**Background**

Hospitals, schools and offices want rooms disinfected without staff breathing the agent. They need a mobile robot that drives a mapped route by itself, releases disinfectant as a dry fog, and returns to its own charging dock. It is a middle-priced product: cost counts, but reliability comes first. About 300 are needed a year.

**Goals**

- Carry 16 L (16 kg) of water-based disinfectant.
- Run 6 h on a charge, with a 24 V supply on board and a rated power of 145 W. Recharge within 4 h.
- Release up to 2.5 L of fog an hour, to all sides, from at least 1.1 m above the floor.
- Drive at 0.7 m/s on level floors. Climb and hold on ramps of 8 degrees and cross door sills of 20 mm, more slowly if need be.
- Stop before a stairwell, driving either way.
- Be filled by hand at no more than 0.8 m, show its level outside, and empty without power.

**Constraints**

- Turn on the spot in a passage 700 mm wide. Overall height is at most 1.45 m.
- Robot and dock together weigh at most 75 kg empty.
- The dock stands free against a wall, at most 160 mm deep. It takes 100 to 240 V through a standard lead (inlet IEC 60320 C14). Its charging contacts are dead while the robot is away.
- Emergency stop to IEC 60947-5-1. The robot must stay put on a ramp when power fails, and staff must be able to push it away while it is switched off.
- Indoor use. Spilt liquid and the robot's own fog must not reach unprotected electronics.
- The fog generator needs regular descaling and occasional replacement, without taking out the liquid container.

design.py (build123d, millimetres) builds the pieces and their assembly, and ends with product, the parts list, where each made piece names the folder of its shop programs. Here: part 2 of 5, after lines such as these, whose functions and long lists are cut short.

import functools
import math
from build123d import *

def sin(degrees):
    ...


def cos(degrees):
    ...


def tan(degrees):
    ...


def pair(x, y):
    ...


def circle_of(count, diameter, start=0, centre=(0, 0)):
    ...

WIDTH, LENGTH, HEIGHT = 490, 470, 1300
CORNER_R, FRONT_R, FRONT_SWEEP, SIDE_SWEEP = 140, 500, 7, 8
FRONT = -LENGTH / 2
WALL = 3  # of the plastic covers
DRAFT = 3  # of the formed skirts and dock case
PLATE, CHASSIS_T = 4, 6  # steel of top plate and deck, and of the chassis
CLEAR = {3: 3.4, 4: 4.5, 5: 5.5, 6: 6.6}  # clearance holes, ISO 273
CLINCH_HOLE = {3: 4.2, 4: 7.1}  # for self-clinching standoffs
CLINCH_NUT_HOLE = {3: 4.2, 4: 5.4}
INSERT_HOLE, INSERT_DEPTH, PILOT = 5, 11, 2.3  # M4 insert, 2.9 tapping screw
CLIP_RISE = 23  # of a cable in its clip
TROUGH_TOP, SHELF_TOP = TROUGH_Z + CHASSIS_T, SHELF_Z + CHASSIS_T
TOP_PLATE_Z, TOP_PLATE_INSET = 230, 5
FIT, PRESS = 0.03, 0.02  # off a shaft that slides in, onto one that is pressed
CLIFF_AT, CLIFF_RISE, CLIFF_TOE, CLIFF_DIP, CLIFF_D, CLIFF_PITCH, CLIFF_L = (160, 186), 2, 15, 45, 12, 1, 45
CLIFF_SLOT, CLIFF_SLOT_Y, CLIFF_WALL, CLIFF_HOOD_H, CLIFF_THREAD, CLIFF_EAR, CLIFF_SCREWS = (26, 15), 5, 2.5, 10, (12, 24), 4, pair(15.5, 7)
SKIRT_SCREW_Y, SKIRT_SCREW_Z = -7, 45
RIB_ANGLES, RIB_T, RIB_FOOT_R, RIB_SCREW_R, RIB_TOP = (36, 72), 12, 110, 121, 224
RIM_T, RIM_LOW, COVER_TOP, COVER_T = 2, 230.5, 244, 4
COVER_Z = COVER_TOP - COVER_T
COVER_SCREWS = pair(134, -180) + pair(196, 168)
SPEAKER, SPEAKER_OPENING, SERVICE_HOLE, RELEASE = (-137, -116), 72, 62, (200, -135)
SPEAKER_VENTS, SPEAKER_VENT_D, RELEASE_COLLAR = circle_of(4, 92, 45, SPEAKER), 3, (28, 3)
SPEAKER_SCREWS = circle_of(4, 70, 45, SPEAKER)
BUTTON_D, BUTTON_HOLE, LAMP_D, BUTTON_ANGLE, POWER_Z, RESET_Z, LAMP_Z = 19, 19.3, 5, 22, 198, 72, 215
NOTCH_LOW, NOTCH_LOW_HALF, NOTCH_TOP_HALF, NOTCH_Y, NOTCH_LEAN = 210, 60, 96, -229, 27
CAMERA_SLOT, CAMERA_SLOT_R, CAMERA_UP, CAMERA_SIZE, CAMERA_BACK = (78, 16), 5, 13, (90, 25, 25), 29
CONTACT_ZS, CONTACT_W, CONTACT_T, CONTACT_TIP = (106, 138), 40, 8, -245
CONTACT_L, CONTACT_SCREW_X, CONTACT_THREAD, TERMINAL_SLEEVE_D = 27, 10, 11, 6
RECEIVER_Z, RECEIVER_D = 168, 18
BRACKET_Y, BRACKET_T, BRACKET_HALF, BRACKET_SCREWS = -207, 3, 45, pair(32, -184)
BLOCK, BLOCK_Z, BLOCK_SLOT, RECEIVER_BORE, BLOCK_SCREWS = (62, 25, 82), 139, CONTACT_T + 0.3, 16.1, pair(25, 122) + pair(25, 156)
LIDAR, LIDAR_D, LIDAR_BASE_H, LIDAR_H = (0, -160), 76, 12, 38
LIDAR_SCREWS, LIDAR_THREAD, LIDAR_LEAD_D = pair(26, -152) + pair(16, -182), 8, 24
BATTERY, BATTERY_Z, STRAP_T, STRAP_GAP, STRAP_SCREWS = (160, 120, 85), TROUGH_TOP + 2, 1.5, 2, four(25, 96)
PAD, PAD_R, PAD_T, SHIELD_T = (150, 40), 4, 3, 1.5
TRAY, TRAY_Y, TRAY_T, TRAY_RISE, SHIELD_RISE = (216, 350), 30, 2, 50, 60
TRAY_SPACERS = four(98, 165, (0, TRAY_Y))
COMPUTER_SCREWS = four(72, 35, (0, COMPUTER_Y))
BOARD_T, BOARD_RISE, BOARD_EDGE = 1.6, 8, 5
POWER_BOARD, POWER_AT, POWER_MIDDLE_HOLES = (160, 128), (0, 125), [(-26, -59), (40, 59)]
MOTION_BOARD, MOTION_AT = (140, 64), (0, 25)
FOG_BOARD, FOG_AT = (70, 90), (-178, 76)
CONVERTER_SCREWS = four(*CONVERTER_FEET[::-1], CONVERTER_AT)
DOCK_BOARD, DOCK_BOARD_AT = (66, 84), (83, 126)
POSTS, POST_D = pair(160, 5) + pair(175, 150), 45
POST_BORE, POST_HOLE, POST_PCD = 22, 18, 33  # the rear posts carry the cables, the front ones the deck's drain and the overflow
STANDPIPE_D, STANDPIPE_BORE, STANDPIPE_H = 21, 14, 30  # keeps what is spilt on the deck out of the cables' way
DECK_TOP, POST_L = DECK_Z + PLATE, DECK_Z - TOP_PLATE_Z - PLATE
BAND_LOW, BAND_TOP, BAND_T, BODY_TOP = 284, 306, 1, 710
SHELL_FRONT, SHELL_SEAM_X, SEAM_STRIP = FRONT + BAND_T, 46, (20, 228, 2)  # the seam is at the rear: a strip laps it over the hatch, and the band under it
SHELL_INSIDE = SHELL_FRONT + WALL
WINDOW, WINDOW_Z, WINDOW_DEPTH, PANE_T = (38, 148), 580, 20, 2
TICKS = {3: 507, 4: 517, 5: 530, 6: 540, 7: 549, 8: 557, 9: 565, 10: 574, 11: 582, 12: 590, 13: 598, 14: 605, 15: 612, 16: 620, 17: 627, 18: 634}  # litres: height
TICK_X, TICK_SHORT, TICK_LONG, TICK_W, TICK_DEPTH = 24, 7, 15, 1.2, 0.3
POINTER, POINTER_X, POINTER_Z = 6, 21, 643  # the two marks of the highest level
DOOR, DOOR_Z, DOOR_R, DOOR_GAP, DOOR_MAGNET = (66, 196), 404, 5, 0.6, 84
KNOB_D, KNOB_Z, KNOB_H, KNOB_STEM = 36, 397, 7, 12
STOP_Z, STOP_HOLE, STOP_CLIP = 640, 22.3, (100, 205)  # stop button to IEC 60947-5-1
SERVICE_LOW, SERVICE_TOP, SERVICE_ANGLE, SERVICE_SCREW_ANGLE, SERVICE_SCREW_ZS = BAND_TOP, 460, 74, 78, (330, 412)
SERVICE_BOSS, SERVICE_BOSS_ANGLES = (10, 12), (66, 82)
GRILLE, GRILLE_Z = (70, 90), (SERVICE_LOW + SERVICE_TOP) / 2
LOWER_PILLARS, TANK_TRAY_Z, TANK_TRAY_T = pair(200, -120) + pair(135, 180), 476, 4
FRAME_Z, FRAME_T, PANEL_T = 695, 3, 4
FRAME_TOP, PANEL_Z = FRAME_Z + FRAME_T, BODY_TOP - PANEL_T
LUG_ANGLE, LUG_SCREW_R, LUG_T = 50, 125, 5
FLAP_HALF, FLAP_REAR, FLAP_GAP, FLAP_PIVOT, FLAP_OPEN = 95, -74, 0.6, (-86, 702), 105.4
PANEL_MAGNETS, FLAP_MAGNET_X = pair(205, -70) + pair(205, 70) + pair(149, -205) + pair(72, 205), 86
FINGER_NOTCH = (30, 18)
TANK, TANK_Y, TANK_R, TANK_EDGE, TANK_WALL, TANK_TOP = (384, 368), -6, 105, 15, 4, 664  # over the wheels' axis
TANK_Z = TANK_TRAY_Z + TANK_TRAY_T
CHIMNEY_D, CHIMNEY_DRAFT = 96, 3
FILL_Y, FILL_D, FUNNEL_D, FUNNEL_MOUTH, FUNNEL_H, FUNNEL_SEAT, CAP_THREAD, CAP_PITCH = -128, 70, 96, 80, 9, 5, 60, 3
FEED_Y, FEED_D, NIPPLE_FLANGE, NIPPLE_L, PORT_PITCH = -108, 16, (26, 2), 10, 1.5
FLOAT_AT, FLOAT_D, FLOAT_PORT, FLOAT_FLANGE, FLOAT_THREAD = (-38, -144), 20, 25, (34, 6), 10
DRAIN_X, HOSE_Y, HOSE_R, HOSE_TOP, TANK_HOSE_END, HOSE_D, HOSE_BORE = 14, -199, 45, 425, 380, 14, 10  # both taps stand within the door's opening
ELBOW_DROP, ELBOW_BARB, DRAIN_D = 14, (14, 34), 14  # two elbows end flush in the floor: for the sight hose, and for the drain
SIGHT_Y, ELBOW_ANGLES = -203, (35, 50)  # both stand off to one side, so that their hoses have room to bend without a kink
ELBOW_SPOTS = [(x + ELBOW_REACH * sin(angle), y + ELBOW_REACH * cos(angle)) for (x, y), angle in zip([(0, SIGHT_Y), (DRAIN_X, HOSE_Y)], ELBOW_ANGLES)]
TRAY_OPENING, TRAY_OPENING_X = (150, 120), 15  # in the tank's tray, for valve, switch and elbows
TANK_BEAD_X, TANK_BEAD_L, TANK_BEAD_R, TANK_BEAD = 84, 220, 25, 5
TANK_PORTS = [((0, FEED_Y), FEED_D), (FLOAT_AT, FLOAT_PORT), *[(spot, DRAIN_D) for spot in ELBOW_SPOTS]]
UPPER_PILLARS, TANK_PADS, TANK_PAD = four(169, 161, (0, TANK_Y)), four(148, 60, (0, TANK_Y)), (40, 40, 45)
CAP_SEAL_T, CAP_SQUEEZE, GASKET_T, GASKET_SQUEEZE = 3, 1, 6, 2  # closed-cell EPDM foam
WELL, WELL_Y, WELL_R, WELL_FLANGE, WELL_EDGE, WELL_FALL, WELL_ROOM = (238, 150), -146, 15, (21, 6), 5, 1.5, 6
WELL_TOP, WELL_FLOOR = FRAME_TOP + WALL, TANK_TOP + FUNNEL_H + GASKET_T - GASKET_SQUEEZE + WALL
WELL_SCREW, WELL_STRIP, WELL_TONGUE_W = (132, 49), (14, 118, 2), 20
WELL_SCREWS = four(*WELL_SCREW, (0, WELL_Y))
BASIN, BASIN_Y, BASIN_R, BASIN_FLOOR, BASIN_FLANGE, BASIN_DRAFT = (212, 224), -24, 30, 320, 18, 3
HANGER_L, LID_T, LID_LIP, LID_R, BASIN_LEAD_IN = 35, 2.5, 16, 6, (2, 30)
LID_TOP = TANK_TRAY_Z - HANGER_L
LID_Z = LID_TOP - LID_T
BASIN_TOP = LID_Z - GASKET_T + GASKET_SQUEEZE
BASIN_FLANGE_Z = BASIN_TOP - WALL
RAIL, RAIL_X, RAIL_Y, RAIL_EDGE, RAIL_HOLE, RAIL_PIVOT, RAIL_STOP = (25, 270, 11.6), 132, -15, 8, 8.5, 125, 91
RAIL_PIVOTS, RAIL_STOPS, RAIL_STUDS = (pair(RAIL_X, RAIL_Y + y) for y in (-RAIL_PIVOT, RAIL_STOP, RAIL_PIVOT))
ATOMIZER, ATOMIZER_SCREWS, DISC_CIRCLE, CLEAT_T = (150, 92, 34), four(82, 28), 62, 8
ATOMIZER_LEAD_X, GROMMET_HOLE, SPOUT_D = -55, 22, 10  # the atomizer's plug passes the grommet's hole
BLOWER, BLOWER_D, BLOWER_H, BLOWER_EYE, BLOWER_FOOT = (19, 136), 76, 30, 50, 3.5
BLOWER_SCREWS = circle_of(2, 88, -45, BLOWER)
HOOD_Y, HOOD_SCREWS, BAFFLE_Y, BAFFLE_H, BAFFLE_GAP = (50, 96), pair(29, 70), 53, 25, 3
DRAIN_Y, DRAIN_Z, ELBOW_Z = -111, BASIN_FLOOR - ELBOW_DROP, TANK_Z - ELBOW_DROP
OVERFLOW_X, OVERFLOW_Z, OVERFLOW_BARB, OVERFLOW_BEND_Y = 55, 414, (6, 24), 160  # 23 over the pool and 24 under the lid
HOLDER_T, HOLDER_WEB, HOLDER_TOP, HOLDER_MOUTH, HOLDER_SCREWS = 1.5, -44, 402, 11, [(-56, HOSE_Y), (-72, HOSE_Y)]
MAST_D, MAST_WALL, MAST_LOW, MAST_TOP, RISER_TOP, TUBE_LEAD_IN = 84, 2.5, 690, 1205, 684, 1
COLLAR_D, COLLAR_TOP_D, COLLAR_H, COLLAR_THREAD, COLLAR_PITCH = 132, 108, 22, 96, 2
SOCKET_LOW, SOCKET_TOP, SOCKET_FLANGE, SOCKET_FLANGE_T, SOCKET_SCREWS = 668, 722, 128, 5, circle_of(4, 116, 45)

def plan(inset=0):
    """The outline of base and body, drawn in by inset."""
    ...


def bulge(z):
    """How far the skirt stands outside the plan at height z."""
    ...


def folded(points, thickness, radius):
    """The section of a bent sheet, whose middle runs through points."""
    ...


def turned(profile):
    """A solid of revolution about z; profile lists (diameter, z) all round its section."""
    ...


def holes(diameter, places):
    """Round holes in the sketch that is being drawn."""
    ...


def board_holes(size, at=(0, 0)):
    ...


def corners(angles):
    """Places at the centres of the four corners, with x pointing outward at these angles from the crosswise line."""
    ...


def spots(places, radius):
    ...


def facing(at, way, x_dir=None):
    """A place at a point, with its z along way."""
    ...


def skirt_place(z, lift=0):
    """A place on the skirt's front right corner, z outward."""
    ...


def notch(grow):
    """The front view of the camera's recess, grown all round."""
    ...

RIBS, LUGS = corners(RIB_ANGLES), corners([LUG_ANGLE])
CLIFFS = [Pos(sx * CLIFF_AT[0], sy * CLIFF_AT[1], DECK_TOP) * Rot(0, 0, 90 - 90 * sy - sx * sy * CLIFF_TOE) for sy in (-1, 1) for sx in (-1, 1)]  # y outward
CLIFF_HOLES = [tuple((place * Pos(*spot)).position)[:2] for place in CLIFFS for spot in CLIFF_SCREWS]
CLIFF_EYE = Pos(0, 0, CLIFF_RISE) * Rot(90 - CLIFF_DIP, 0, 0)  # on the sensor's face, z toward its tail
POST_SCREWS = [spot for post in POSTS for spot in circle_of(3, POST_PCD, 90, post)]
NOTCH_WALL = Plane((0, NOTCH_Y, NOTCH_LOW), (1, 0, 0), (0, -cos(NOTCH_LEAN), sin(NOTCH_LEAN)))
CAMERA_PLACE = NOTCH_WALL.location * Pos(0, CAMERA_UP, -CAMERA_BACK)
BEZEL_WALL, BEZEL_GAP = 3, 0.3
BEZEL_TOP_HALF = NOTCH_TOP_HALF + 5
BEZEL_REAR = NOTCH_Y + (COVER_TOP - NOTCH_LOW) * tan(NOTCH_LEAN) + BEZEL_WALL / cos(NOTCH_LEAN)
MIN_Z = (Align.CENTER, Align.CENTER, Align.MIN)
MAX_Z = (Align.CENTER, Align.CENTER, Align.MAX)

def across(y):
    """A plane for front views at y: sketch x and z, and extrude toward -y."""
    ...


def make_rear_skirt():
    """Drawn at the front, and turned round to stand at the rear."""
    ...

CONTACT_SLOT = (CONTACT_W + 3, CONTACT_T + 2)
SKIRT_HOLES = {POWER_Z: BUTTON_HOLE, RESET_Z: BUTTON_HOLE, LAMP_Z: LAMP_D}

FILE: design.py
def make_front_skirt():
    with BuildPart() as part:
        add(make_rear_skirt())
        with BuildSketch(across(FRONT + 20)) as openings:
            add(notch(BEZEL_WALL + BEZEL_GAP))
            fillet(openings.vertices().group_by(Axis.Y)[0], 2.5)
            with Locations(*[(0, z) for z in CONTACT_ZS]):
                RectangleRounded(*CONTACT_SLOT, 2.5)
            with Locations((0, RECEIVER_Z)):
                Circle(RECEIVER_D / 2)
        extrude(amount=30, mode=Mode.SUBTRACT)
        for z, diameter in SKIRT_HOLES.items():
            with Locations(skirt_place(z)):
                Cylinder(diameter / 2, 12, mode=Mode.SUBTRACT)
        with Locations((0, SKIRT_SCREW_Y, SKIRT_SCREW_Z)):
            Cylinder(CLEAR[3] / 2, 2 * WIDTH, rotation=(0, 90, 0), mode=Mode.SUBTRACT)
    return part.part


def make_skirt_rib():
    """Cemented into a corner of the skirt on a jig that has the chassis's holes, and screwed to the shelf from below. x is the corner's radius, y the height."""
    edge = [(math.sqrt((CORNER_R - WALL + bulge(z)) ** 2 - RIB_T**2 / 4), z - SHELF_TOP) for z in (SHELF_TOP, (SHELF_TOP + RIB_TOP) / 2, RIB_TOP)]
    with BuildPart() as part:
        with BuildSketch():
            with BuildLine():
                ThreePointArc(*edge)
                Polyline(edge[2], (edge[2][0] - 8, edge[2][1]), (RIB_FOOT_R, 20), (RIB_FOOT_R, 0), edge[0])
            make_face()
        extrude(amount=RIB_T / 2, both=True)
        with Locations(facing((RIB_SCREW_R, 0, 0), (0, 1, 0))):
            Cylinder(INSERT_HOLE / 2, INSERT_DEPTH, align=MIN_Z, mode=Mode.SUBTRACT)
    return part.part


def make_base_cover():
    with BuildPart() as part:
        with BuildSketch():
            add(plan(RIM_T))
            with Locations((0, BEZEL_REAR)):
                Rectangle(2 * (BEZEL_TOP_HALF + BEZEL_GAP), 60, align=(Align.CENTER, Align.MAX), mode=Mode.SUBTRACT)
            holes(POST_D + 1.5, POSTS)
            holes(LIDAR_D + 3, [LIDAR])
            holes(SPEAKER_OPENING, [SPEAKER])
            holes(SPEAKER_VENT_D, SPEAKER_VENTS)
            holes(SERVICE_HOLE, [(0, 0)])
            holes(BUTTON_HOLE, [RELEASE])
            holes(CLEAR[4], COVER_SCREWS)
        extrude(amount=COVER_T)
    return part.part


def hoop(inset, thickness, low, top):
    """A strip that is bent hot to the plan."""
    with BuildPart() as part:
        with BuildSketch(Plane.XY.offset(low)):
            add(plan(inset))
            add(plan(inset + thickness), mode=Mode.SUBTRACT)
        extrude(amount=top - low)
    return part.part


def make_base_rim():
    with BuildPart() as part:
        add(hoop(0, RIM_T, RIM_LOW, COVER_TOP))
        with BuildSketch(across(FRONT + 20)):
            add(notch(BEZEL_WALL + BEZEL_GAP))
        extrude(amount=30, mode=Mode.SUBTRACT)
    return part.part


def make_camera_bezel():
    """Lines the notch in skirt, rim and cover; the camera looks up through its leaning wall."""
    with BuildPart() as recess:
        with BuildSketch(across(FRONT + 40)):
            add(notch(0))
        extrude(amount=60)
        split(bisect_by=NOTCH_WALL)
    with BuildPart() as part:
        with BuildSketch(across(FRONT + 40)):
            add(notch(BEZEL_WALL))
        extrude(amount=60)
        split(bisect_by=NOTCH_WALL.offset(-BEZEL_WALL))
        with BuildSketch(Plane.XY.offset(COVER_Z)):
            with Locations((0, BEZEL_REAR)):
                Rectangle(2 * BEZEL_TOP_HALF, 60, align=(Align.CENTER, Align.MAX))
            add(plan(RIM_T + BEZEL_GAP), mode=Mode.INTERSECT)
        extrude(amount=COVER_T)
        with BuildSketch():
            add(plan())
        extrude(amount=COVER_TOP, mode=Mode.INTERSECT)
        add(recess.part, mode=Mode.SUBTRACT)
        with BuildSketch(NOTCH_WALL):
            with Locations((0, CAMERA_UP)):
                RectangleRounded(*CAMERA_SLOT, CAMERA_SLOT_R)
        extrude(amount=-2 * BEZEL_WALL, mode=Mode.SUBTRACT)
    return part.part


def make_camera_window():
    with BuildPart() as part:
        with BuildSketch():
            RectangleRounded(CAMERA_SLOT[0] - 0.1, CAMERA_SLOT[1] - 0.1, CAMERA_SLOT_R - 0.05)
        extrude(amount=BEZEL_WALL)
    return part.part


def make_receiver_window():
    with BuildPart() as part:
        with BuildSketch():
            Circle(RECEIVER_D / 2 - 0.05)
        extrude(amount=WALL)
    return part.part


def make_front_bracket():
    """Stands on the front shelf, and carries contact block and camera."""
    y, foot = BRACKET_Y + BRACKET_T / 2, SHELF_TOP + BRACKET_T / 2
    _, top_y, top_z = (CAMERA_PLACE * Pos(0, 10, -BRACKET_T / 2)).position
    with BuildPart() as part:
        with BuildSketch(Plane.YZ):
            add(folded([(BRACKET_SCREWS[0][1] + 12, foot), (y, foot), (y, top_z - (top_y - y) / tan(NOTCH_LEAN)), (top_y, top_z)], BRACKET_T, BRACKET_T))
        extrude(amount=BRACKET_HALF, both=True)
        with BuildSketch(across(y + 10)):
            with Locations((0, CONTACT_ZS[1] + 9)):
                RectangleRounded(34, 80, 3, align=(Align.CENTER, Align.MAX))
            with Locations((0, RECEIVER_Z)):
                Circle(6)
            with Locations(*BLOCK_SCREWS):
                Circle(CLEAR[4] / 2)
        extrude(amount=20, mode=Mode.SUBTRACT)
        with Locations(*[(x, y, foot) for x, y in BRACKET_SCREWS]):
            Cylinder(CLEAR[4] / 2, 2 * BRACKET_T, mode=Mode.SUBTRACT)
        with Locations(CAMERA_PLACE), Locations(*pair(22.5, 0)):
            Cylinder(CLEAR[3] / 2, 3 * BRACKET_T, mode=Mode.SUBTRACT)
    return part.part


def make_contact_block():
    """Insulates the two charging contacts, and holds the docking receiver."""
    width, depth, height = BLOCK
    with BuildPart() as part:
        with BuildSketch(across(BRACKET_Y)):
            with Locations((0, BLOCK_Z)):
                Rectangle(width, height)
        extrude(amount=depth)
        with BuildSketch(across(CONTACT_TIP + CONTACT_L)):
            with Locations(*[(0, z) for z in CONTACT_ZS]):
                Rectangle(width, BLOCK_SLOT)
        extrude(amount=depth, mode=Mode.SUBTRACT)
        with BuildSketch(across(BRACKET_Y)):
            with Locations(*[spot for z in CONTACT_ZS for spot in pair(CONTACT_SCREW_X, z)]):
                Circle(TERMINAL_SLEEVE_D / 2 + 0.05)
            with Locations(*BLOCK_SCREWS):
                Circle(INSERT_HOLE / 2)
            with Locations((0, RECEIVER_Z)):
                Circle(RECEIVER_BORE / 2)
        extrude(amount=depth, mode=Mode.SUBTRACT)
    return part.part


def make_charging_contact():
    """Its seat is at y = 0, its nose toward -y."""
    with BuildPart() as part:
        with BuildSketch() as outline:
            Rectangle(CONTACT_W, CONTACT_L, align=(Align.CENTER, Align.MAX))
            fillet(outline.vertices().group_by(Axis.Y)[0], 6)
        extrude(amount=CONTACT_T / 2, both=True)
        with Locations(*[facing((x, 0, 0), (0, -1, 0)) for x in (-CONTACT_SCREW_X, CONTACT_SCREW_X)]):
            Cylinder(2, CONTACT_THREAD, align=MIN_Z, mode=Mode.SUBTRACT)
            Cylinder(1.65, CONTACT_THREAD + 3, align=MIN_Z, mode=Mode.SUBTRACT)
    return part.part


# ======== Battery and electronics

STRAP_Z = BATTERY_Z + BATTERY[2] + 2


def make_battery_strap():
    """A cross: two legs are screwed to the shelves, two lips keep the pack from sliding. Foam lies between it and the pack all round."""
    x, y, top, foot = BATTERY[0] / 2 + STRAP_GAP + STRAP_T / 2, BATTERY[1] / 2 + STRAP_GAP + STRAP_T / 2, STRAP_Z + STRAP_T / 2, SHELF_TOP + STRAP_T / 2
    end = abs(STRAP_SCREWS[0][1]) + 8
    with BuildPart() as part:
        with BuildSketch(Plane.YZ):
            add(folded([(-end, foot), (-y, foot), (-y, top), (y, top), (y, foot), (end, foot)], STRAP_T, STRAP_T))
        extrude(amount=40, both=True)
        with BuildSketch(Plane.XZ):
            add(folded([(-x, top - 20), (-x, top), (x, top), (x, top - 20)], STRAP_T, STRAP_T))
        extrude(amount=22, both=True)
        with Locations(*[(u, v, foot) for u, v in STRAP_SCREWS]):
            Cylinder(CLEAR[4] / 2, 2 * STRAP_T, mode=Mode.SUBTRACT)
    return part.part


def make_battery_pad():
    with BuildPart() as part:
        with BuildSketch():
            RectangleRounded(*PAD, PAD_R)
        extrude(amount=PAD_T)
    return part.part


def make_board_tray():
    with BuildPart() as part:
        with BuildSketch():
            with Locations((0, TRAY_Y)):
                RectangleRounded(*TRAY, 8)
            holes(CLEAR[4], TRAY_SPACERS)
            holes(CLINCH_NUT_HOLE[4], COMPUTER_SCREWS)
            holes(CLINCH_HOLE[3], board_holes(POWER_BOARD, POWER_AT) + board_holes(MOTION_BOARD, MOTION_AT))
        extrude(amount=TRAY_T)
    return part.part


def make_drip_shield():
    with BuildPart() as part:
        with BuildSketch():
            with Locations((0, TRAY_Y)):
                RectangleRounded(*TRAY, 8)
            holes(CLEAR[4] + 0.5, TRAY_SPACERS)
        extrude(amount=SHIELD_T)
    return part.part


def bare_board(size):
    with BuildPart() as part:
        with BuildSketch():
            RectangleRounded(*size, 3)
            holes(3.2, board_holes(size))
        extrude(amount=BOARD_T)
    return part.part


def make_power_board():
    return bare_board(POWER_BOARD)


def make_motion_board():
    return bare_board(MOTION_BOARD)


def make_fog_board():
    return bare_board(FOG_BOARD)


def make_dock_board():
    return bare_board(DOCK_BOARD)


def cased_unit(size, screws, hole, fins=0):
    """A bought unit in a metal case, on a foot plate with four holes."""
    reach = max(abs(x) for x, _ in screws)
    with BuildPart() as part:
        with BuildSketch():
            RectangleRounded(2 * reach + 12, size[1], 3)
            holes(hole, screws)
        extrude(amount=2)
        with BuildSketch():
            RectangleRounded(min(size[0], 2 * reach - 12), size[1], 3)
        extrude(amount=size[2])
        if fins:
            with Locations((0, 0, size[2])), GridLocations(8, 0, fins, 1):
                Box(4, size[1], 8, mode=Mode.SUBTRACT)
    return part.part


def moved(places, centre):
    return [(x - centre[0], y - centre[1]) for x, y in places]


def make_battery():
    with BuildPart() as part:
        Box(*BATTERY, align=MIN_Z)
        fillet(part.edges(), 5)
    return part.part


def make_lidar_spacer():
    """Lifts the scanner's foot level with the base cover, so that it slides out through the slot."""
    with BuildPart() as part:
        with BuildSketch():
            Circle(LIDAR_D / 2)
            holes(LIDAR_LEAD_D, [(0, 0)])
            holes(CLEAR[3], moved(LIDAR_SCREWS, LIDAR))
        extrude(amount=COVER_TOP - TOP_PLATE_Z - PLATE)
    return part.part


def make_lidar_base():
    with BuildPart() as part:
        add(turned([(0, 0), (LIDAR_D, 0), (LIDAR_D - 2, LIDAR_BASE_H), (20, LIDAR_BASE_H), (20, LIDAR_BASE_H + 8), (0, LIDAR_BASE_H + 8)]))
        with Locations(*moved(LIDAR_SCREWS, LIDAR)):
            Cylinder(1.5, LIDAR_THREAD, align=MIN_Z, mode=Mode.SUBTRACT)
    return part.part


def make_lidar_head():
    with BuildPart() as part:
        add(turned([(0, LIDAR_BASE_H + 8.1), (20.1, LIDAR_BASE_H + 8.1), (20.1, LIDAR_BASE_H + 0.2), (LIDAR_D - 2, LIDAR_BASE_H + 0.2), (LIDAR_D - 6, LIDAR_H - 1), (LIDAR_D - 8, LIDAR_H), (0, LIDAR_H)]))
        with BuildSketch(across(-LIDAR_D / 2 + 10)):
            with Locations(*pair(13, LIDAR_BASE_H + 12)):
                Circle(6)
        extrude(amount=12, mode=Mode.SUBTRACT)
    return part.part


def make_depth_camera():
    with BuildPart() as part:
        with BuildSketch():
            SlotOverall(*CAMERA_SIZE[:2])
        extrude(amount=CAMERA_SIZE[2])
        with Locations(*pair(22.5, 0)):
            Cylinder(1.5, 6, align=MIN_Z, mode=Mode.SUBTRACT)
        with Locations(*[(x, 0, CAMERA_SIZE[2]) for x in (-28, -10, 12, 28)]):
            Cylinder(4, 2, mode=Mode.SUBTRACT)
    return part.part


def make_loudspeaker():
    with BuildPart() as part:
        add(turned([(0, -26), (34, -26), (34, -14), (58, -2), (78, -2), (78, 0), (56, 0), (24, -9), (16, -5), (0, -4)]))
        with Locations(*moved(SPEAKER_SCREWS, SPEAKER)):
            Cylinder(CLEAR[3] / 2, 6, mode=Mode.SUBTRACT)
    return part.part


def make_push_button():
    return turned([(0, -22), (8, -22), (8, -18), (BUTTON_D, -18), (BUTTON_D, 0), (22, 0), (22, 1), (20, 2), (16, 2), (16, 1.2), (15, 1.2), (15, 2.5), (0, 2.5)])


def make_button_plug():
    """Pushed onto the button's tail; it passes a grommet. Its key is left out"""
    return turned([(0, -25), (11, -25), (11, -18), (8, -18), (8, -22), (0, -22)])


def make_lamp_plug():
    with BuildPart() as part:
        Box(5, 3, 7, align=MAX_Z)
        Box(3, 0.5 - 2 * PRESS, 4, align=MAX_Z, mode=Mode.SUBTRACT)
    return part.part


def make_lamp():
    """A 5 mm LED; its flange stands on z = 0."""
    with BuildPart() as part:
        add(turned([(0, 0), (5.8, 0), (5.8, 1), (5, 1), (5, 6.1), (3.5, 7.9), (0, 8.6)]))
        Box(3, 0.5, 4, align=MAX_Z)
    return part.part


def grommet(hole, bore, panel):
    """A rubber grommet for a panel that lies between z = 0 and panel; without a bore, a blanking plug."""
    lip = hole + min(3, hole / 8)
    return turned([(bore, -1.5), (lip, -1.5), (lip, 0), (hole, 0), (hole, panel), (hole + 4, panel), (hole + 2, panel + 1.5), (bore, panel + 1.5)])


def cable_clip(diameter):
    """A self-adhesive post with a tie round the cable, which runs along y."""
    with BuildPart() as part:
        Box(16, 16, 2, align=MIN_Z)
        with BuildSketch(Plane.XZ):
            Rectangle(6, CLIP_RISE, align=(Align.CENTER, Align.MIN))
            with Locations((0, CLIP_RISE)):
                Circle(diameter / 2 + 2)
                Circle(diameter / 2 + 0.1, mode=Mode.SUBTRACT)
        extrude(amount=4, both=True)
    return part.part


# ======== Body

def make_deck():
    with BuildPart() as part:
        with BuildSketch():
            add(plan(BAND_T + 0.5))
            holes(CLEAR[6], POST_SCREWS + LOWER_PILLARS)
            holes(POST_HOLE, POSTS)
            holes(CLINCH_HOLE[3], board_holes(FOG_BOARD, FOG_AT))
            holes(4, HOLDER_SCREWS + CONVERTER_SCREWS + CLIFF_HOLES)
            with Locations(*[place * Pos(0, CLIFF_SLOT_Y, -DECK_TOP) for place in CLIFFS]):
                SlotOverall(*CLIFF_SLOT, rotation=90, mode=Mode.SUBTRACT)
        extrude(amount=PLATE)
    return part.part


def make_floor_sensor_bracket():
    """A hood, bedded in sealant over a slot of the deck; the sensor screws into its boss (M12 x 1), and looks toward +y and down."""
    start, end = CLIFF_THREAD
    with BuildPart() as part:
        with BuildSketch():
            with Locations((0, CLIFF_SLOT_Y)):
                SlotOverall(CLIFF_SLOT[0] + 2 * CLIFF_WALL, CLIFF_SLOT[1] + 2 * CLIFF_WALL, rotation=90)
        extrude(amount=CLIFF_HOOD_H)
        with BuildSketch():
            SlotCenterPoint((0, CLIFF_SCREWS[1][1]), CLIFF_SCREWS[1], 10)
            holes(CLEAR[4], CLIFF_SCREWS)
        extrude(amount=CLIFF_EAR)
        with BuildSketch(Plane(CLIFF_EYE)):
            Circle(CLIFF_D / 2 + WALL)
        extrude(amount=end)
        split(bisect_by=Plane.XY)
        with BuildSketch():
            with Locations((0, CLIFF_SLOT_Y)):
                SlotOverall(*CLIFF_SLOT, rotation=90)
        extrude(amount=CLIFF_HOOD_H - CLIFF_WALL, mode=Mode.SUBTRACT)
        with Locations(CLIFF_EYE):
            Cylinder(CLIFF_D / 2 + 0.5, start, align=MIN_Z, mode=Mode.SUBTRACT)
            Cylinder(CLIFF_D / 2, end, align=MIN_Z, mode=Mode.SUBTRACT)
    return part.part


STANDPIPE_OUTSIDE = [(POST_HOLE - 1, -PLATE), (POST_HOLE - 0.3, 0.5 - PLATE), (POST_HOLE - 0.3, 0), (STANDPIPE_D, 0), (STANDPIPE_D, STANDPIPE_H)]


def make_standpipe():
    """Bonded into the deck, whose top is z = 0."""
    return turned([(STANDPIPE_BORE, -PLATE), *STANDPIPE_OUTSIDE, (STANDPIPE_BORE, STANDPIPE_H)])


def make_deck_drain():
    """Its thin flange lies on the deck at z = 0; the barb is drawn without its ridges"""
    return turned([(7, -PLATE - 20), (HOSE_BORE, -PLATE - 20), (HOSE_BORE, -PLATE), (POST_HOLE - 0.3, -PLATE), (POST_HOLE - 0.3, 0), (STANDPIPE_D, 0), (STANDPIPE_D, 0.5), (15, 0.5), (7, -2.5)])


def tick_length(litres):
    return TICK_SHORT if litres % 5 else TICK_LONG


POINTERS = [[(side * POINTER_X, POINTER_Z), *[(side * (POINTER_X + POINTER), POINTER_Z + up * side * POINTER / 2) for up in (-1, 1)]] for side in (-1, 1)]
SHELL_CORNER_R = CORNER_R - BAND_T
SERVICE_SCREWS = [place * Pos(SHELL_CORNER_R, 0, z) * Rot(0, 90, 0) for place in corners([SERVICE_SCREW_ANGLE])[2:] for z in SERVICE_SCREW_ZS]


def service_opening(gap):
    """The room that the rear hatch takes, less a gap all round; its sides stand square on the shell."""
    with BuildPart() as part:
        with BuildSketch(Plane.XY.offset(SERVICE_LOW + gap)):
            half = [tuple((corners([SERVICE_ANGLE])[3] * Pos(CORNER_R + out, gap)).position)[:2] for out in (-10, 15)]
            Polygon(*half, *[(-x, y) for x, y in half[::-1]], align=None)
        extrude(amount=SERVICE_TOP - SERVICE_LOW - 2 * gap)
    return part.part


def make_shell():
    with BuildPart() as part:
        add(hoop(BAND_T, WALL, DECK_TOP, BODY_TOP))
        with BuildSketch(across(SHELL_INSIDE + 1)):
            with Locations((0, WINDOW_Z)):
                SlotOverall(*WINDOW[::-1], rotation=90)
            with Locations((0, DOOR_Z)):
                RectangleRounded(*DOOR, DOOR_R)
        extrude(amount=2 * WALL, mode=Mode.SUBTRACT)
        with BuildSketch(across(SHELL_FRONT + TICK_DEPTH)):
            for litres, z in TICKS.items():
                with Locations((TICK_X, z)):
                    Rectangle(tick_length(litres), TICK_W, align=(Align.MIN, Align.CENTER))
            for pointer in POINTERS:
                Polygon(*pointer, align=None)
        extrude(amount=1, mode=Mode.SUBTRACT)
        with BuildSketch(across(-FRONT)):
            with Locations((0, STOP_Z)):
                Circle(STOP_HOLE / 2)
        extrude(amount=2 * WALL, mode=Mode.SUBTRACT)
        add(service_opening(0), mode=Mode.SUBTRACT)
    return part.part


def make_service_hatch():
    with BuildPart() as part:
        add(hoop(BAND_T, WALL, DECK_TOP, BODY_TOP))
        add(service_opening(DOOR_GAP), mode=Mode.INTERSECT)
        with BuildSketch(across(-FRONT)):
            with Locations((0, GRILLE_Z)):
                RectangleRounded(*GRILLE, 5)
        extrude(amount=2 * WALL, mode=Mode.SUBTRACT)
        with Locations(*SERVICE_SCREWS):
            Cylinder(CLEAR[4] / 2, 3 * WALL, mode=Mode.SUBTRACT)
    return part.part


BOSS_EYE = Pos(SHELL_CORNER_R - WALL, 0) * Rot(0, 90, 0)


def make_hatch_boss():
    """Cemented behind the edge of the opening, with the hatch as its jig. x is the corner's radius through the screw."""
    depth, high = SERVICE_BOSS
    with BuildPart() as part:
        with BuildSketch():
            Circle(SHELL_CORNER_R - WALL)
            Circle(SHELL_CORNER_R - WALL - depth, mode=Mode.SUBTRACT)
            Polygon((0, 0), *[circle_of(1, WIDTH, angle - SERVICE_SCREW_ANGLE)[0] for angle in SERVICE_BOSS_ANGLES], align=None, mode=Mode.INTERSECT)
        extrude(amount=high / 2, both=True)
        with Locations(BOSS_EYE):
            Cylinder(INSERT_HOLE / 2, 3 * depth, mode=Mode.SUBTRACT)
    return part.part


def make_seam_strip():
    """Cemented behind the shell's seam."""
    with BuildPart() as part:
        with BuildSketch():
            RectangleRounded(*SEAM_STRIP[:2], 2)
        extrude(amount=SEAM_STRIP[2])
    return part.part

def make_band():
    """Cemented round the foot of the shell; it hides the deck's edge and centres the shell on it."""
    return hoop(0, BAND_T, BAND_LOW, BAND_TOP)


def make_shell_lug():
    """Lies on the top frame; it is cemented in with the shell standing on its deck."""
    with BuildPart() as part:
        with BuildSketch():
            Circle(CORNER_R - BAND_T - WALL)
            with Locations((LUG_SCREW_R - 9, 0)):
                RectangleRounded(50, 44, 6, align=(Align.MIN, Align.CENTER), mode=Mode.INTERSECT)
            holes(CLEAR[4] + 0.5, [(LUG_SCREW_R, 0)])
        extrude(amount=LUG_T)
    return part.part


def make_window_bezel():
    """Its flange lies on the inside of the shell at z = 0."""
    with BuildPart() as part:
        with BuildSketch():
            SlotOverall(WINDOW[1] + 5, WINDOW[0] + 5, rotation=90)
        extrude(amount=WALL - WINDOW_DEPTH)
        with BuildSketch():
            RectangleRounded(WINDOW[0] + 24, WINDOW[1] - 20, 5)
        extrude(amount=-2)
        with BuildSketch():
            SlotOverall(*WINDOW[::-1], rotation=90)
        extrude(amount=-WINDOW_DEPTH, mode=Mode.SUBTRACT)
    return part.part


def make_level_pane():
    with BuildPart() as part:
        with BuildSketch():
            SlotOverall(WINDOW[1] + 5, WINDOW[0] + 5, rotation=90)
        extrude(amount=PANE_T)
    return part.part


DOOR_FRAME, DOOR_FRAME_OPENING, MAGNET_POCKET = (DOOR[0] + 18, DOOR[1] + 2, 8), (DOOR[0] - 6, 2 * DOOR_MAGNET - 18), (8.2, 6)
SILL_BAR, SILL_NOTCH = 8, 22


def make_door_frame():
    """Cemented behind the opening at z = 0: ledges for the door, and two bars. In each lies a magnet, with room over it for the door's.
    In the notch of the lower bar the drain hose lies below the basin's floor."""
    with BuildPart() as part:
        with BuildSketch():
            with Locations((0, -SILL_BAR / 2)):
                RectangleRounded(DOOR_FRAME[0], DOOR_FRAME[1] + SILL_BAR, 4)
            RectangleRounded(*DOOR_FRAME_OPENING, 4, mode=Mode.SUBTRACT)
            with Locations((-DRAIN_X, 0)):
                RectangleRounded(SILL_NOTCH, DOOR[1] / 2, 4, align=(Align.CENTER, Align.MAX), mode=Mode.SUBTRACT)
        extrude(amount=-DOOR_FRAME[2])
        with Locations((0, -DOOR_MAGNET), (0, DOOR_MAGNET)):
            Cylinder(MAGNET_POCKET[0] / 2, MAGNET_POCKET[1], align=MAX_Z, mode=Mode.SUBTRACT)
    return part.part


def make_drain_door():
    with BuildPart() as part:
        with BuildSketch():
            RectangleRounded(DOOR[0] - 2 * DOOR_GAP, DOOR[1] - 2 * DOOR_GAP, DOOR_R - DOOR_GAP)
            holes(KNOB_STEM, [(0, KNOB_Z - DOOR_Z)])
        extrude(amount=WALL)
    return part.part


KNOB_OUTSIDE = [(KNOB_STEM - 1, -WALL), (KNOB_STEM - 0.1, -WALL + 0.5), (KNOB_STEM - 0.1, 0), (24, 0), (24, 2), (KNOB_D, 2), (KNOB_D, KNOB_H - 1), (KNOB_D - 2, KNOB_H)]


def make_door_knob():
    return turned([(0, -WALL), *KNOB_OUTSIDE, (0, KNOB_H)])


def make_inlet_grille():
    with BuildPart() as part:
        with BuildSketch():
            RectangleRounded(GRILLE[0] + 12, GRILLE[1] + 12, 7)
        extrude(amount=2)
        with BuildSketch():
            RectangleRounded(GRILLE[0] - 1, GRILLE[1] - 1, 5)
        extrude(amount=-WALL)
        with BuildSketch():
            with GridLocations(31, 7, 2, 12):
                SlotOverall(28, 4)
        extrude(amount=5, both=True, mode=Mode.SUBTRACT)
    return part.part


def make_stop_button():
    return turned([(0, -40), (20, -40), (20, -14), (22, -14), (22, 0), (30, 0), (30, 6), (18, 6), (18, 12), (40, 12), (40, 18), (32, 23), (0, 25)])


def make_tank_tray():
    with BuildPart() as part:
        with BuildSketch():
            add(plan(14))
            with Locations((0, 5)):
                Rectangle(WIDTH, 380, mode=Mode.INTERSECT)
            holes(CHIMNEY_D, [(0, 0)])
            holes(CLEAR[6], LOWER_PILLARS + UPPER_PILLARS)
            holes(6, RAIL_PIVOTS + RAIL_STOPS)  # for self-clinching studs
            with Locations((TRAY_OPENING_X, FEED_Y + 20)):
                RectangleRounded(*TRAY_OPENING, 10, align=(Align.CENTER, Align.MAX), mode=Mode.SUBTRACT)
        extrude(amount=TANK_TRAY_T)
    return part.part


@functools.cache
def tank_body(inset):
    """The tank as a solid: a ring round the chimney, which tapers to the mould's parting, and two stiffening beads each in top and floor, round whose ends the liquid runs."""
    high, waist = TANK_TOP - TANK_Z, CHIMNEY_D + 2 * inset
    mouth = waist + high * tan(CHIMNEY_DRAFT)
    with BuildPart() as bead:
        with BuildSketch():
            SlotCenterToCenter(TANK_BEAD_L, 2 * (TANK_BEAD_R + inset), rotation=90)
            split(bisect_by=Plane.YZ)
        revolve(axis=Axis.Y)
    with BuildPart() as part:
        with BuildSketch(Plane.XY.offset(inset)):
            with Locations((0, TANK_Y)):
                RectangleRounded(TANK[0] - 2 * inset, TANK[1] - 2 * inset, TANK_R - inset)
        extrude(amount=high - 2 * inset)
        add(turned([(0, 0), (mouth, 0), (waist, high / 2), (mouth, high), (0, high)]), mode=Mode.SUBTRACT)
        levels = part.edges().group_by(Axis.Z)
        fillet(levels[0] + levels[-1], TANK_EDGE - inset)
        with Locations(*[(x, TANK_Y, z) for x in (-TANK_BEAD_X, TANK_BEAD_X) for z in (TANK_BEAD - TANK_BEAD_R, high + TANK_BEAD_R - TANK_BEAD)]):
            add(bead.part, mode=Mode.SUBTRACT)
    return part.part


def make_tank():
    with BuildPart() as part:
        add(tank_body(0))
        add(tank_body(TANK_WALL), mode=Mode.SUBTRACT)
        with Locations((0, FILL_Y, TANK_TOP - TANK_Z)):
            Cylinder(FILL_D / 2, 3 * TANK_WALL, mode=Mode.SUBTRACT)
        for at, diameter in TANK_PORTS:
            with Locations(at):
                Cylinder(diameter / 2, 3 * TANK_WALL, mode=Mode.SUBTRACT)
    return part.part


FUNNEL_LOW = -10
FUNNEL_OUTSIDE = [(FILL_D - 2, FUNNEL_LOW), (FILL_D - 0.1, FUNNEL_LOW + 1), (FILL_D - 0.1, 0), (FUNNEL_D - 4, 0), (FUNNEL_D, 2), (FUNNEL_D, FUNNEL_H)]
FUNNEL_INSIDE = [(CAP_THREAD, FUNNEL_LOW), (CAP_THREAD, FUNNEL_SEAT), (FUNNEL_MOUTH - 6, FUNNEL_SEAT), (FUNNEL_MOUTH, FUNNEL_H)]


def make_filler_funnel():
    """Spin-welded onto the tank at z = 0; a foam ring on its rim seals it to the well. The cap screws into the throat (M60 x 3)."""
    return turned(FUNNEL_OUTSIDE + FUNNEL_INSIDE[::-1])


def well_floor(at):
    """The height of the well's floor at a place; it falls toward the funnel."""
    return WELL_FLOOR + (math.dist(at, (0, FILL_Y)) - FUNNEL_MOUTH / 2) * tan(WELL_FALL)


def well_room(grow, margin=0):
    """The room in the well under a slab, both grown by grow; the flange's upper face is z = 0."""
    wider = grow * (1 / cos(DRAFT) - tan(DRAFT))
    cone = [(2 * x, well_floor((x, FILL_Y)) - WELL_TOP - grow) for x in (FILL_D / 2, WELL[0])]
    with BuildPart() as part:
        with BuildSketch(Plane((0, WELL_Y, -grow), (1, 0, 0), (0, 0, -1))):
            RectangleRounded(WELL[0] + 2 * wider, WELL[1] + 2 * wider, WELL_R + wider)
        extrude(amount=WELL_TOP - TANK_TOP, taper=DRAFT)
        with Locations((0, FILL_Y)):
            add(turned([(0, cone[0][1]), *cone, (cone[1][0], 1), (0, 1)]), mode=Mode.INTERSECT)
        fillet(part.edges().filter_by(lambda edge: cone[0][1] + 0.1 < edge.bounding_box().max.Z < cone[1][1]), WELL_EDGE + grow)
        with Locations((0, WELL_Y, -grow)):
            Box(*[size + 2 * (flange + margin) for size, flange in zip(WELL, WELL_FLANGE)], grow + margin, align=MIN_Z)
        fillet(part.faces().filter_by(Axis.Z).sort_by(Axis.Z)[1].inner_wires()[0].edges(), WELL_EDGE - grow)
    return part.part


def well_outline():
    with BuildSketch() as sketch:
        with Locations((0, WELL_Y)):
            Rectangle(*[size + 2 * flange for size, flange in zip(WELL, WELL_FLANGE)])
        add(plan(BAND_T + WALL + 0.5), mode=Mode.INTERSECT)
        sides = sketch.vertices().group_by(Axis.X)
        fillet(sides[0] + sides[-1], WELL_EDGE)
    return sketch.sketch


WELL_MOUTH = FUNNEL_MOUTH - 2


def make_filler_well():
    with BuildPart() as part:
        add(well_room(WALL))
        add(well_room(0, 10), mode=Mode.SUBTRACT)
        with BuildSketch():
            add(well_outline())
            holes(WELL_MOUTH, [(0, FILL_Y)])
            holes(POST_HOLE, [(0, SIGHT_Y)])
            holes(CLEAR[5], WELL_SCREWS)
        extrude(amount=TANK_TOP - WELL_TOP, mode=Mode.INTERSECT)
    return part.part


def make_well_strip():
    """Clamps a side of the well onto the top frame; the flap's magnet closes on its tongue."""
    width, length, thickness = WELL_STRIP
    with BuildPart() as part:
        with BuildSketch() as outline:
            Rectangle(width, length)
            with Locations((0, -length / 2)):
                Rectangle(WELL_SCREW[0] - FLAP_MAGNET_X + 8, WELL_TONGUE_W, align=(Align.MAX, Align.MIN))
            fillet(outline.vertices(), 3)
            holes(CLEAR[4], [(0, -WELL_SCREW[1]), (0, WELL_SCREW[1])])
        extrude(amount=thickness / 2, both=True)
    return part.part


CAP_D, CAP_FLANGE, CAP_H, CAP_LOW, CAP_WING, CAP_VENT = 70, 5, 23, -16, 12, 3  # it passes the open flap's tail
CAP_RELIEF, CAP_SEAL_D, CAP_SEAL_BORE = (56, -5, 0), 67, 54  # the foam ring is stretched into the thread's relief; 1 N m on the wing squeezes it
CAP_OUTSIDE = [(CAP_THREAD - 4, CAP_LOW), (CAP_THREAD, CAP_LOW + 2), (CAP_THREAD, 0), (CAP_D, 0), (CAP_D, CAP_H - 1), (CAP_D - 2, CAP_H)]
CAP_INSIDE = [(46, CAP_LOW), (46, 0)]
CAP_OFF = 5 * 360


def make_fill_cap():
    """A vented screw plug with a wing."""
    diameter, low, top = CAP_RELIEF
    with BuildPart() as part:
        add(turned([*CAP_OUTSIDE, (CAP_VENT, CAP_H), (CAP_VENT, 0), *CAP_INSIDE[::-1]]))
        add(turned([(diameter, low), (CAP_D, low), (CAP_D, top), (diameter, top)]), mode=Mode.SUBTRACT)
        with Locations(*[(0, side * (CAP_WING + CAP_D) / 2, CAP_FLANGE) for side in (-1, 1)]):
            Box(CAP_D, CAP_D, CAP_H, align=MIN_Z, mode=Mode.SUBTRACT)
    return part.part


UNION_TOP, VALVE_TOP, VALVE_LOW = -NIPPLE_FLANGE[1] - 1, -NIPPLE_L - 3, LID_TOP + 4 - TANK_Z


def make_feed_nipple():
    """Its flange is welded under the tank's floor at z = 0."""
    diameter, high = NIPPLE_FLANGE
    return turned([(8, -NIPPLE_L), (FEED_D, -NIPPLE_L), (FEED_D, -high), (diameter, -high), (diameter, 0), (FEED_D - 0.1, 0), (FEED_D - 0.1, TANK_WALL), (8, TANK_WALL)])


def make_feed_valve():
    """Its union nut, drawn as one with it, pulls a gasket onto the nipple; the spout points down into the basin"""
    spout = LID_Z - 2 - TANK_Z
    with BuildPart() as part:
        add(turned([(6, spout), (SPOUT_D, spout), (SPOUT_D, VALVE_LOW), (23, VALVE_LOW), (23, -NIPPLE_L), (6, -NIPPLE_L)]))
        with Locations((0, 0, VALVE_TOP + 1)):
            add(hexagon(24, UNION_TOP - VALVE_TOP - 1, FEED_D))
        with Locations((8, 0, VALVE_LOW)):
            Box(36, 24, VALVE_TOP - VALVE_LOW, align=(Align.MIN, Align.CENTER, Align.MIN))
    return part.part


def make_float_socket():
    """Its flange is welded under the tank's floor at z = 0."""
    diameter, high = FLOAT_FLANGE
    return turned([(FLOAT_D, -high), (diameter, -high), (diameter, 0), (FLOAT_PORT - 0.1, 0), (FLOAT_PORT - 0.1, TANK_WALL), (FLOAT_D, TANK_WALL)])


FLOAT_HEAD = (27, 9)


def make_float_switch():
    """The gasket under its hexagon bears on the socket at z = 0; the float passes the thread."""
    with BuildPart() as part:
        add(turned([(0, 0), (FLOAT_D, 0), (FLOAT_D, FLOAT_THREAD), (7, FLOAT_THREAD), (7, 16), (17, 16), (17, 42), (7, 42), (7, 48), (0, 48)]))
        with BuildSketch():
            RegularPolygon(FLOAT_HEAD[0] / 2, 6, major_radius=False)
        extrude(amount=-FLOAT_HEAD[1])
    return part.part


def make_top_frame():
    """Carries the mast, and the filler well in its open front. Its rear notches let seam strip, stop button and the hatch's bosses pass when the shell is lifted off."""
    with BuildPart() as part:
        with BuildSketch():
            add(plan(BAND_T + WALL + 1))
            holes(COLLAR_THREAD + 0.5, [(0, 0)])
            holes(CLEAR[6], UPPER_PILLARS)
            holes(HOSE_D + 0.5, LOWER_PILLARS)  # for a driver on the tray's screws
            holes(CLINCH_NUT_HOLE[4], SOCKET_SCREWS + spots(LUGS, LUG_SCREW_R) + WELL_SCREWS)
            with Locations((0, WELL_Y + WELL[1] / 2 + WELL_ROOM)):
                RectangleRounded(WELL[0] + 2 * WELL_ROOM, LENGTH / 2, WELL_R + WELL_ROOM, align=(Align.CENTER, Align.MAX), mode=Mode.SUBTRACT)
            with Locations((0, 125)):
                RectangleRounded(180, 80, 20, mode=Mode.SUBTRACT)
            with Locations(*corners([sum(SERVICE_BOSS_ANGLES) / 2])[2:]), Locations((SHELL_CORNER_R - WALL, 0)):
                RectangleRounded(2 * SERVICE_BOSS[0] + 6, 44, 3, mode=Mode.SUBTRACT)
            with Locations((0, -FRONT)):
                RectangleRounded(120, 90, 8, mode=Mode.SUBTRACT)
        extrude(amount=FRAME_T)
    return part.part


PANEL_INSET = BAND_T + WALL + 0.4


def make_top_panel():
    with BuildPart() as part:
        with BuildSketch():
            add(plan(PANEL_INSET))
            holes(COLLAR_THREAD + 1, [(0, 0)])
            with Locations((0, FLAP_REAR + 2.2)):
                RectangleRounded(2 * (FLAP_HALF + FLAP_GAP), 200, 2, align=(Align.CENTER, Align.MAX), mode=Mode.SUBTRACT)
        extrude(amount=PANEL_T)
    return part.part


def make_fill_flap():
    with BuildPart() as part:
        with BuildSketch():
            add(plan(PANEL_INSET + 0.2))
            with Locations((0, FLAP_REAR)):
                RectangleRounded(2 * FLAP_HALF, 200, 2, align=(Align.CENTER, Align.MAX), mode=Mode.INTERSECT)
            with Locations((0, FRONT + PANEL_INSET)):
                RectangleRounded(FINGER_NOTCH[0], 2 * FINGER_NOTCH[1], 10, mode=Mode.SUBTRACT)
        extrude(amount=PANEL_T)
    return part.part


HINGE_BLOCK, HINGE_BORE = (20, 14, PANEL_Z - FRAME_TOP), 3.1


def make_hinge_block():
    with BuildPart() as part:
        with BuildSketch():
            RectangleRounded(*HINGE_BLOCK[:2], 1)
        extrude(amount=HINGE_BLOCK[2] / 2, both=True)
        Cylinder(HINGE_BORE / 2, HINGE_BLOCK[0], rotation=(0, 90, 0), mode=Mode.SUBTRACT)
    return part.part


# ======== Fog basin; its pieces stand about the mast's axis

BASIN_DEPTH = BASIN_FLANGE_Z - BASIN_FLOOR
BASIN_OUTLINE = (BASIN[0] + 2 * BASIN_FLANGE, BASIN[1] + 2 * BASIN_FLANGE)
BASIN_FRONT = BASIN_Y - BASIN_OUTLINE[1] / 2
GASKET_EDGES = [((BASIN[0] + 2 * out, BASIN[1] + 2 * out), BASIN_R + out, (0, BASIN_Y)) for out in (14, 6)]
BASIN_REAR = BASIN_Y + BASIN[1] / 2 + WALL / cos(BASIN_DRAFT) - (BASIN_TOP - OVERFLOW_Z) * tan(BASIN_DRAFT)
OVERFLOW_PORT, LEAD_PORT = (Pos(x, BASIN_REAR, OVERFLOW_Z - BASIN_TOP) * Rot(-90 - BASIN_DRAFT, 0, 0) for x in (OVERFLOW_X, ATOMIZER_LEAD_X))
OVERFLOW, ATOMIZER_LEAD = (Pos(0, 0, BASIN_TOP) * port for port in (OVERFLOW_PORT, LEAD_PORT))
TANK_ELBOWS = [Pos(*spot, ELBOW_Z) * Rot(0, 0, -angle) for spot, angle in zip(ELBOW_SPOTS, ELBOW_ANGLES)]


def tub(grow, margin=0):
    """The room in the basin under a slab, both grown by grow; the flange's upper face is z = 0."""
    with BuildPart() as part:
        wider = grow * (1 / cos(BASIN_DRAFT) - tan(BASIN_DRAFT))
        with BuildSketch(Plane((0, BASIN_Y, -grow), (1, 0, 0), (0, 0, -1))):
            RectangleRounded(BASIN[0] + 2 * wider, BASIN[1] + 2 * wider, BASIN_R + wider)
        extrude(amount=BASIN_DEPTH, taper=BASIN_DRAFT)
        with Locations((0, BASIN_Y, -grow)):
            Box(BASIN_OUTLINE[0] + 2 * margin, BASIN_OUTLINE[1] + 2 * margin, grow + margin, align=MIN_Z)
        fillet(part.faces().filter_by(Axis.Z).sort_by(Axis.Z)[1].inner_wires()[0].edges(), 6 - grow)
        fillet(part.edges().group_by(Axis.Z)[0], 8 + grow)
    return part.part


def make_basin():
    """A drawer; the bevel on its front edge leads it under the gasket."""
    deep, angle = BASIN_LEAD_IN
    with BuildPart() as part:
        add(tub(WALL))
        add(tub(0, 10), mode=Mode.SUBTRACT)
        split(bisect_by=Plane((0, BASIN_FRONT, -deep), z_dir=(0, sin(angle), -cos(angle))))
        with Locations((-DRAIN_X, DRAIN_Y, -BASIN_DEPTH), OVERFLOW_PORT):
            Cylinder(DRAIN_D / 2, 4 * WALL, mode=Mode.SUBTRACT)
        with Locations(LEAD_PORT):
            Cylinder(GROMMET_HOLE / 2, 4 * WALL, mode=Mode.SUBTRACT)
    return part.part


def make_basin_gasket():
    """Stuck under the lid; the basin's flange slides on its skin."""
    with BuildPart() as part:
        with BuildSketch():
            for (size, radius, middle), mode in zip(GASKET_EDGES, (Mode.ADD, Mode.SUBTRACT)):
                with Locations(middle):
                    RectangleRounded(*size, radius, mode=mode)
        extrude(amount=GASKET_T)
    return part.part


def make_basin_lid():
    """The lip at its front stops the basin. Its tongue at the rear carries the blower, above the liquid."""
    lip, rear = BASIN_FRONT - 0.2 - LID_T / 2, RAIL_Y + RAIL[1] / 2
    with BuildPart() as part:
        with BuildSketch(Plane.YZ):
            add(folded([(lip, LID_T - LID_LIP), (lip, LID_T / 2), (-FRONT, LID_T / 2)], LID_T, LID_T))
        extrude(amount=WIDTH / 2, both=True)
        with BuildSketch():
            with Locations((0, rear)):
                RectangleRounded(2 * (RAIL_X + RAIL_EDGE), LENGTH, LID_R, align=(Align.CENTER, Align.MAX))
            with Locations(BLOWER):
                RectangleRounded(BLOWER_D + 4, BLOWER_D + 4, LID_R)
            holes(MAST_D + 0.2, [(0, 0)])
            holes(BLOWER_EYE, [BLOWER])
            holes(FEED_D, [(0, FEED_Y)])
            holes(6.2, RAIL_PIVOTS + RAIL_STOPS)
            holes(6, RAIL_STUDS)
            holes(3, BLOWER_SCREWS + HOOD_SCREWS)
            with Locations((0, HOOD_Y[0] + 18)):
                RectangleRounded(36, 28, 4, mode=Mode.SUBTRACT)
        extrude(amount=LID_LIP, both=True, mode=Mode.INTERSECT)
    return part.part


REBATE_X, REBATE_DEPTH = BASIN_OUTLINE[0] / 2 + 0.5 - RAIL_X, LID_Z - BASIN_FLANGE_Z + 0.15  # with room for the scatter of a formed flange
RAIL_HOLES = [(0, y) for y in (-RAIL_PIVOT, -RAIL_STOP, RAIL_STOP, RAIL_PIVOT)]


def make_basin_rail():
    """The basin's flange slides in its rebate, whose depth sets the gasket's squeeze. Its holes are alike at both ends, so it serves both sides."""
    with BuildPart() as part:
        with BuildSketch():
            with Locations((RAIL_EDGE, 0)):
                Rectangle(*RAIL[:2], align=(Align.MAX, Align.CENTER))
            holes(RAIL_HOLE, RAIL_HOLES)
        extrude(amount=-RAIL[2])
        with Locations((REBATE_X, 0)):
            Box(*RAIL[:2], REBATE_DEPTH, align=(Align.MAX, Align.CENTER, Align.MAX), mode=Mode.SUBTRACT)
    return part.part


def make_baffle():
    """Welded between the basin's sides; it turns the air down onto the pool before it reaches the riser. y = 0 is the flange's upper face."""
    top = LID_Z - BAFFLE_GAP - BASIN_TOP
    with BuildPart() as part:
        with BuildSketch():
            with Locations((0, top - BAFFLE_H / 2)):
                Trapezoid(BASIN[0] + 2 * top * tan(BASIN_DRAFT), BAFFLE_H, 90 - BASIN_DRAFT, rotation=180)
        extrude(amount=WALL)
    return part.part


def make_atomizer_cleat():
    with BuildPart() as part:
        with BuildSketch():
            RectangleRounded(14, ATOMIZER[1], 3)
            holes(PILOT, [(0, y) for _, y in ATOMIZER_SCREWS[::2]])
        extrude(amount=CLEAT_T)
    return part.part


def make_atomizer():
    """Six discs of 20 mm under threaded rings, in a circle so that their fountains rise into the riser; and the level probe."""
    with BuildPart() as part:
        add(cased_unit(ATOMIZER, ATOMIZER_SCREWS, CLEAR[3]))
        with Locations((0, 0, ATOMIZER[2])), PolarLocations(DISC_CIRCLE / 2, 6):
            Cylinder(15, 2, align=MIN_Z)
            Cylinder(10, 6, mode=Mode.SUBTRACT)
        with Locations((-61, 0, ATOMIZER[2])):
            Cylinder(4, 40, align=MIN_Z)
            with Locations((0, 0, 26)):
                Cylinder(8, 12)
    return part.part


def make_blower():
    """It draws through the eye in its underside, and blows toward -y."""
    nose = HOOD_Y[1] - 4 - BLOWER[1]
    with BuildPart() as part:
        Cylinder(BLOWER_D / 2, BLOWER_H, align=MIN_Z)
        with Locations((-BLOWER[0], 0, 0)):
            Box(38, -nose, BLOWER_H - 2, align=(Align.CENTER, Align.MAX, Align.MIN))
        with BuildSketch():
            SlotCenterToCenter(88, 12, rotation=-45)
            holes(CLEAR[3], moved(BLOWER_SCREWS, BLOWER))
        extrude(amount=BLOWER_FOOT)
        with Locations((0, 0, 2)):
            Cylinder(BLOWER_D / 2 - 2, BLOWER_H - 6, align=MIN_Z, mode=Mode.SUBTRACT)
        with Locations((-BLOWER[0], -12, 2)):
            Box(34, 60, BLOWER_H - 6, align=(Align.CENTER, Align.MAX, Align.MIN), mode=Mode.SUBTRACT)
        Cylinder(BLOWER_EYE / 2, 6, mode=Mode.SUBTRACT)
        with Locations((0, 0, 12)):
            Cylinder(13, BLOWER_H - 14, align=MIN_Z)
    return part.part


def make_air_hood():
    front, rear = HOOD_Y
    with BuildPart() as part:
        with Locations((0, front, 0)):
            Box(42.4, rear - front, BLOWER_H + 0.2, align=(Align.CENTER, Align.MIN, Align.MIN))
        fillet(part.edges().filter_by(Axis.X).group_by(Axis.Z)[-1].sort_by(Axis.Y)[0], 20)
        offset(amount=-2, openings=[part.faces().sort_by(Axis.Z)[0], part.faces().sort_by(Axis.Y)[-1]])
        with BuildSketch():
            with Locations(*HOOD_SCREWS):
                RectangleRounded(19, 14, 2)
            holes(CLEAR[3], HOOD_SCREWS)
        extrude(amount=BLOWER_FOOT)
    return part.part


def elbow(wall):
    """Its spigot ends flush with the vessel's floor; the barb points to -y, and is drawn without its ridges"""
    with BuildPart() as part:
        add(turned([(0, -8), (20, -8), (20, ELBOW_DROP), (DRAIN_D - 0.1, ELBOW_DROP), (DRAIN_D - 0.1, ELBOW_DROP + wall), (0, ELBOW_DROP + wall)]))
        Cylinder(HOSE_BORE / 2, ELBOW_BARB[1], rotation=(90, 0, 0), align=MIN_Z)
        Cylinder(3.5, ELBOW_BARB[1], rotation=(90, 0, 0), align=MIN_Z, mode=Mode.SUBTRACT)
        with Locations((0, 0, -4)):
            Cylinder(5, 30, align=MIN_Z, mode=Mode.SUBTRACT)
    return part.part


def hose(*points):
    with BuildPart() as part:
        with BuildLine():
            FilletPolyline(*points, radius=HOSE_R)
        with BuildSketch(Plane(points[0], z_dir=Vector(points[1]) - Vector(points[0]))):
            Circle(HOSE_D / 2)
            Circle(HOSE_BORE / 2, mode=Mode.SUBTRACT)
        sweep()
    return part.part


def make_drain_hose():
    return hose((-DRAIN_X, DRAIN_Y - ELBOW_BARB[0], DRAIN_Z), (-DRAIN_X, HOSE_Y, DRAIN_Z), (-DRAIN_X, HOSE_Y, HOSE_TOP))
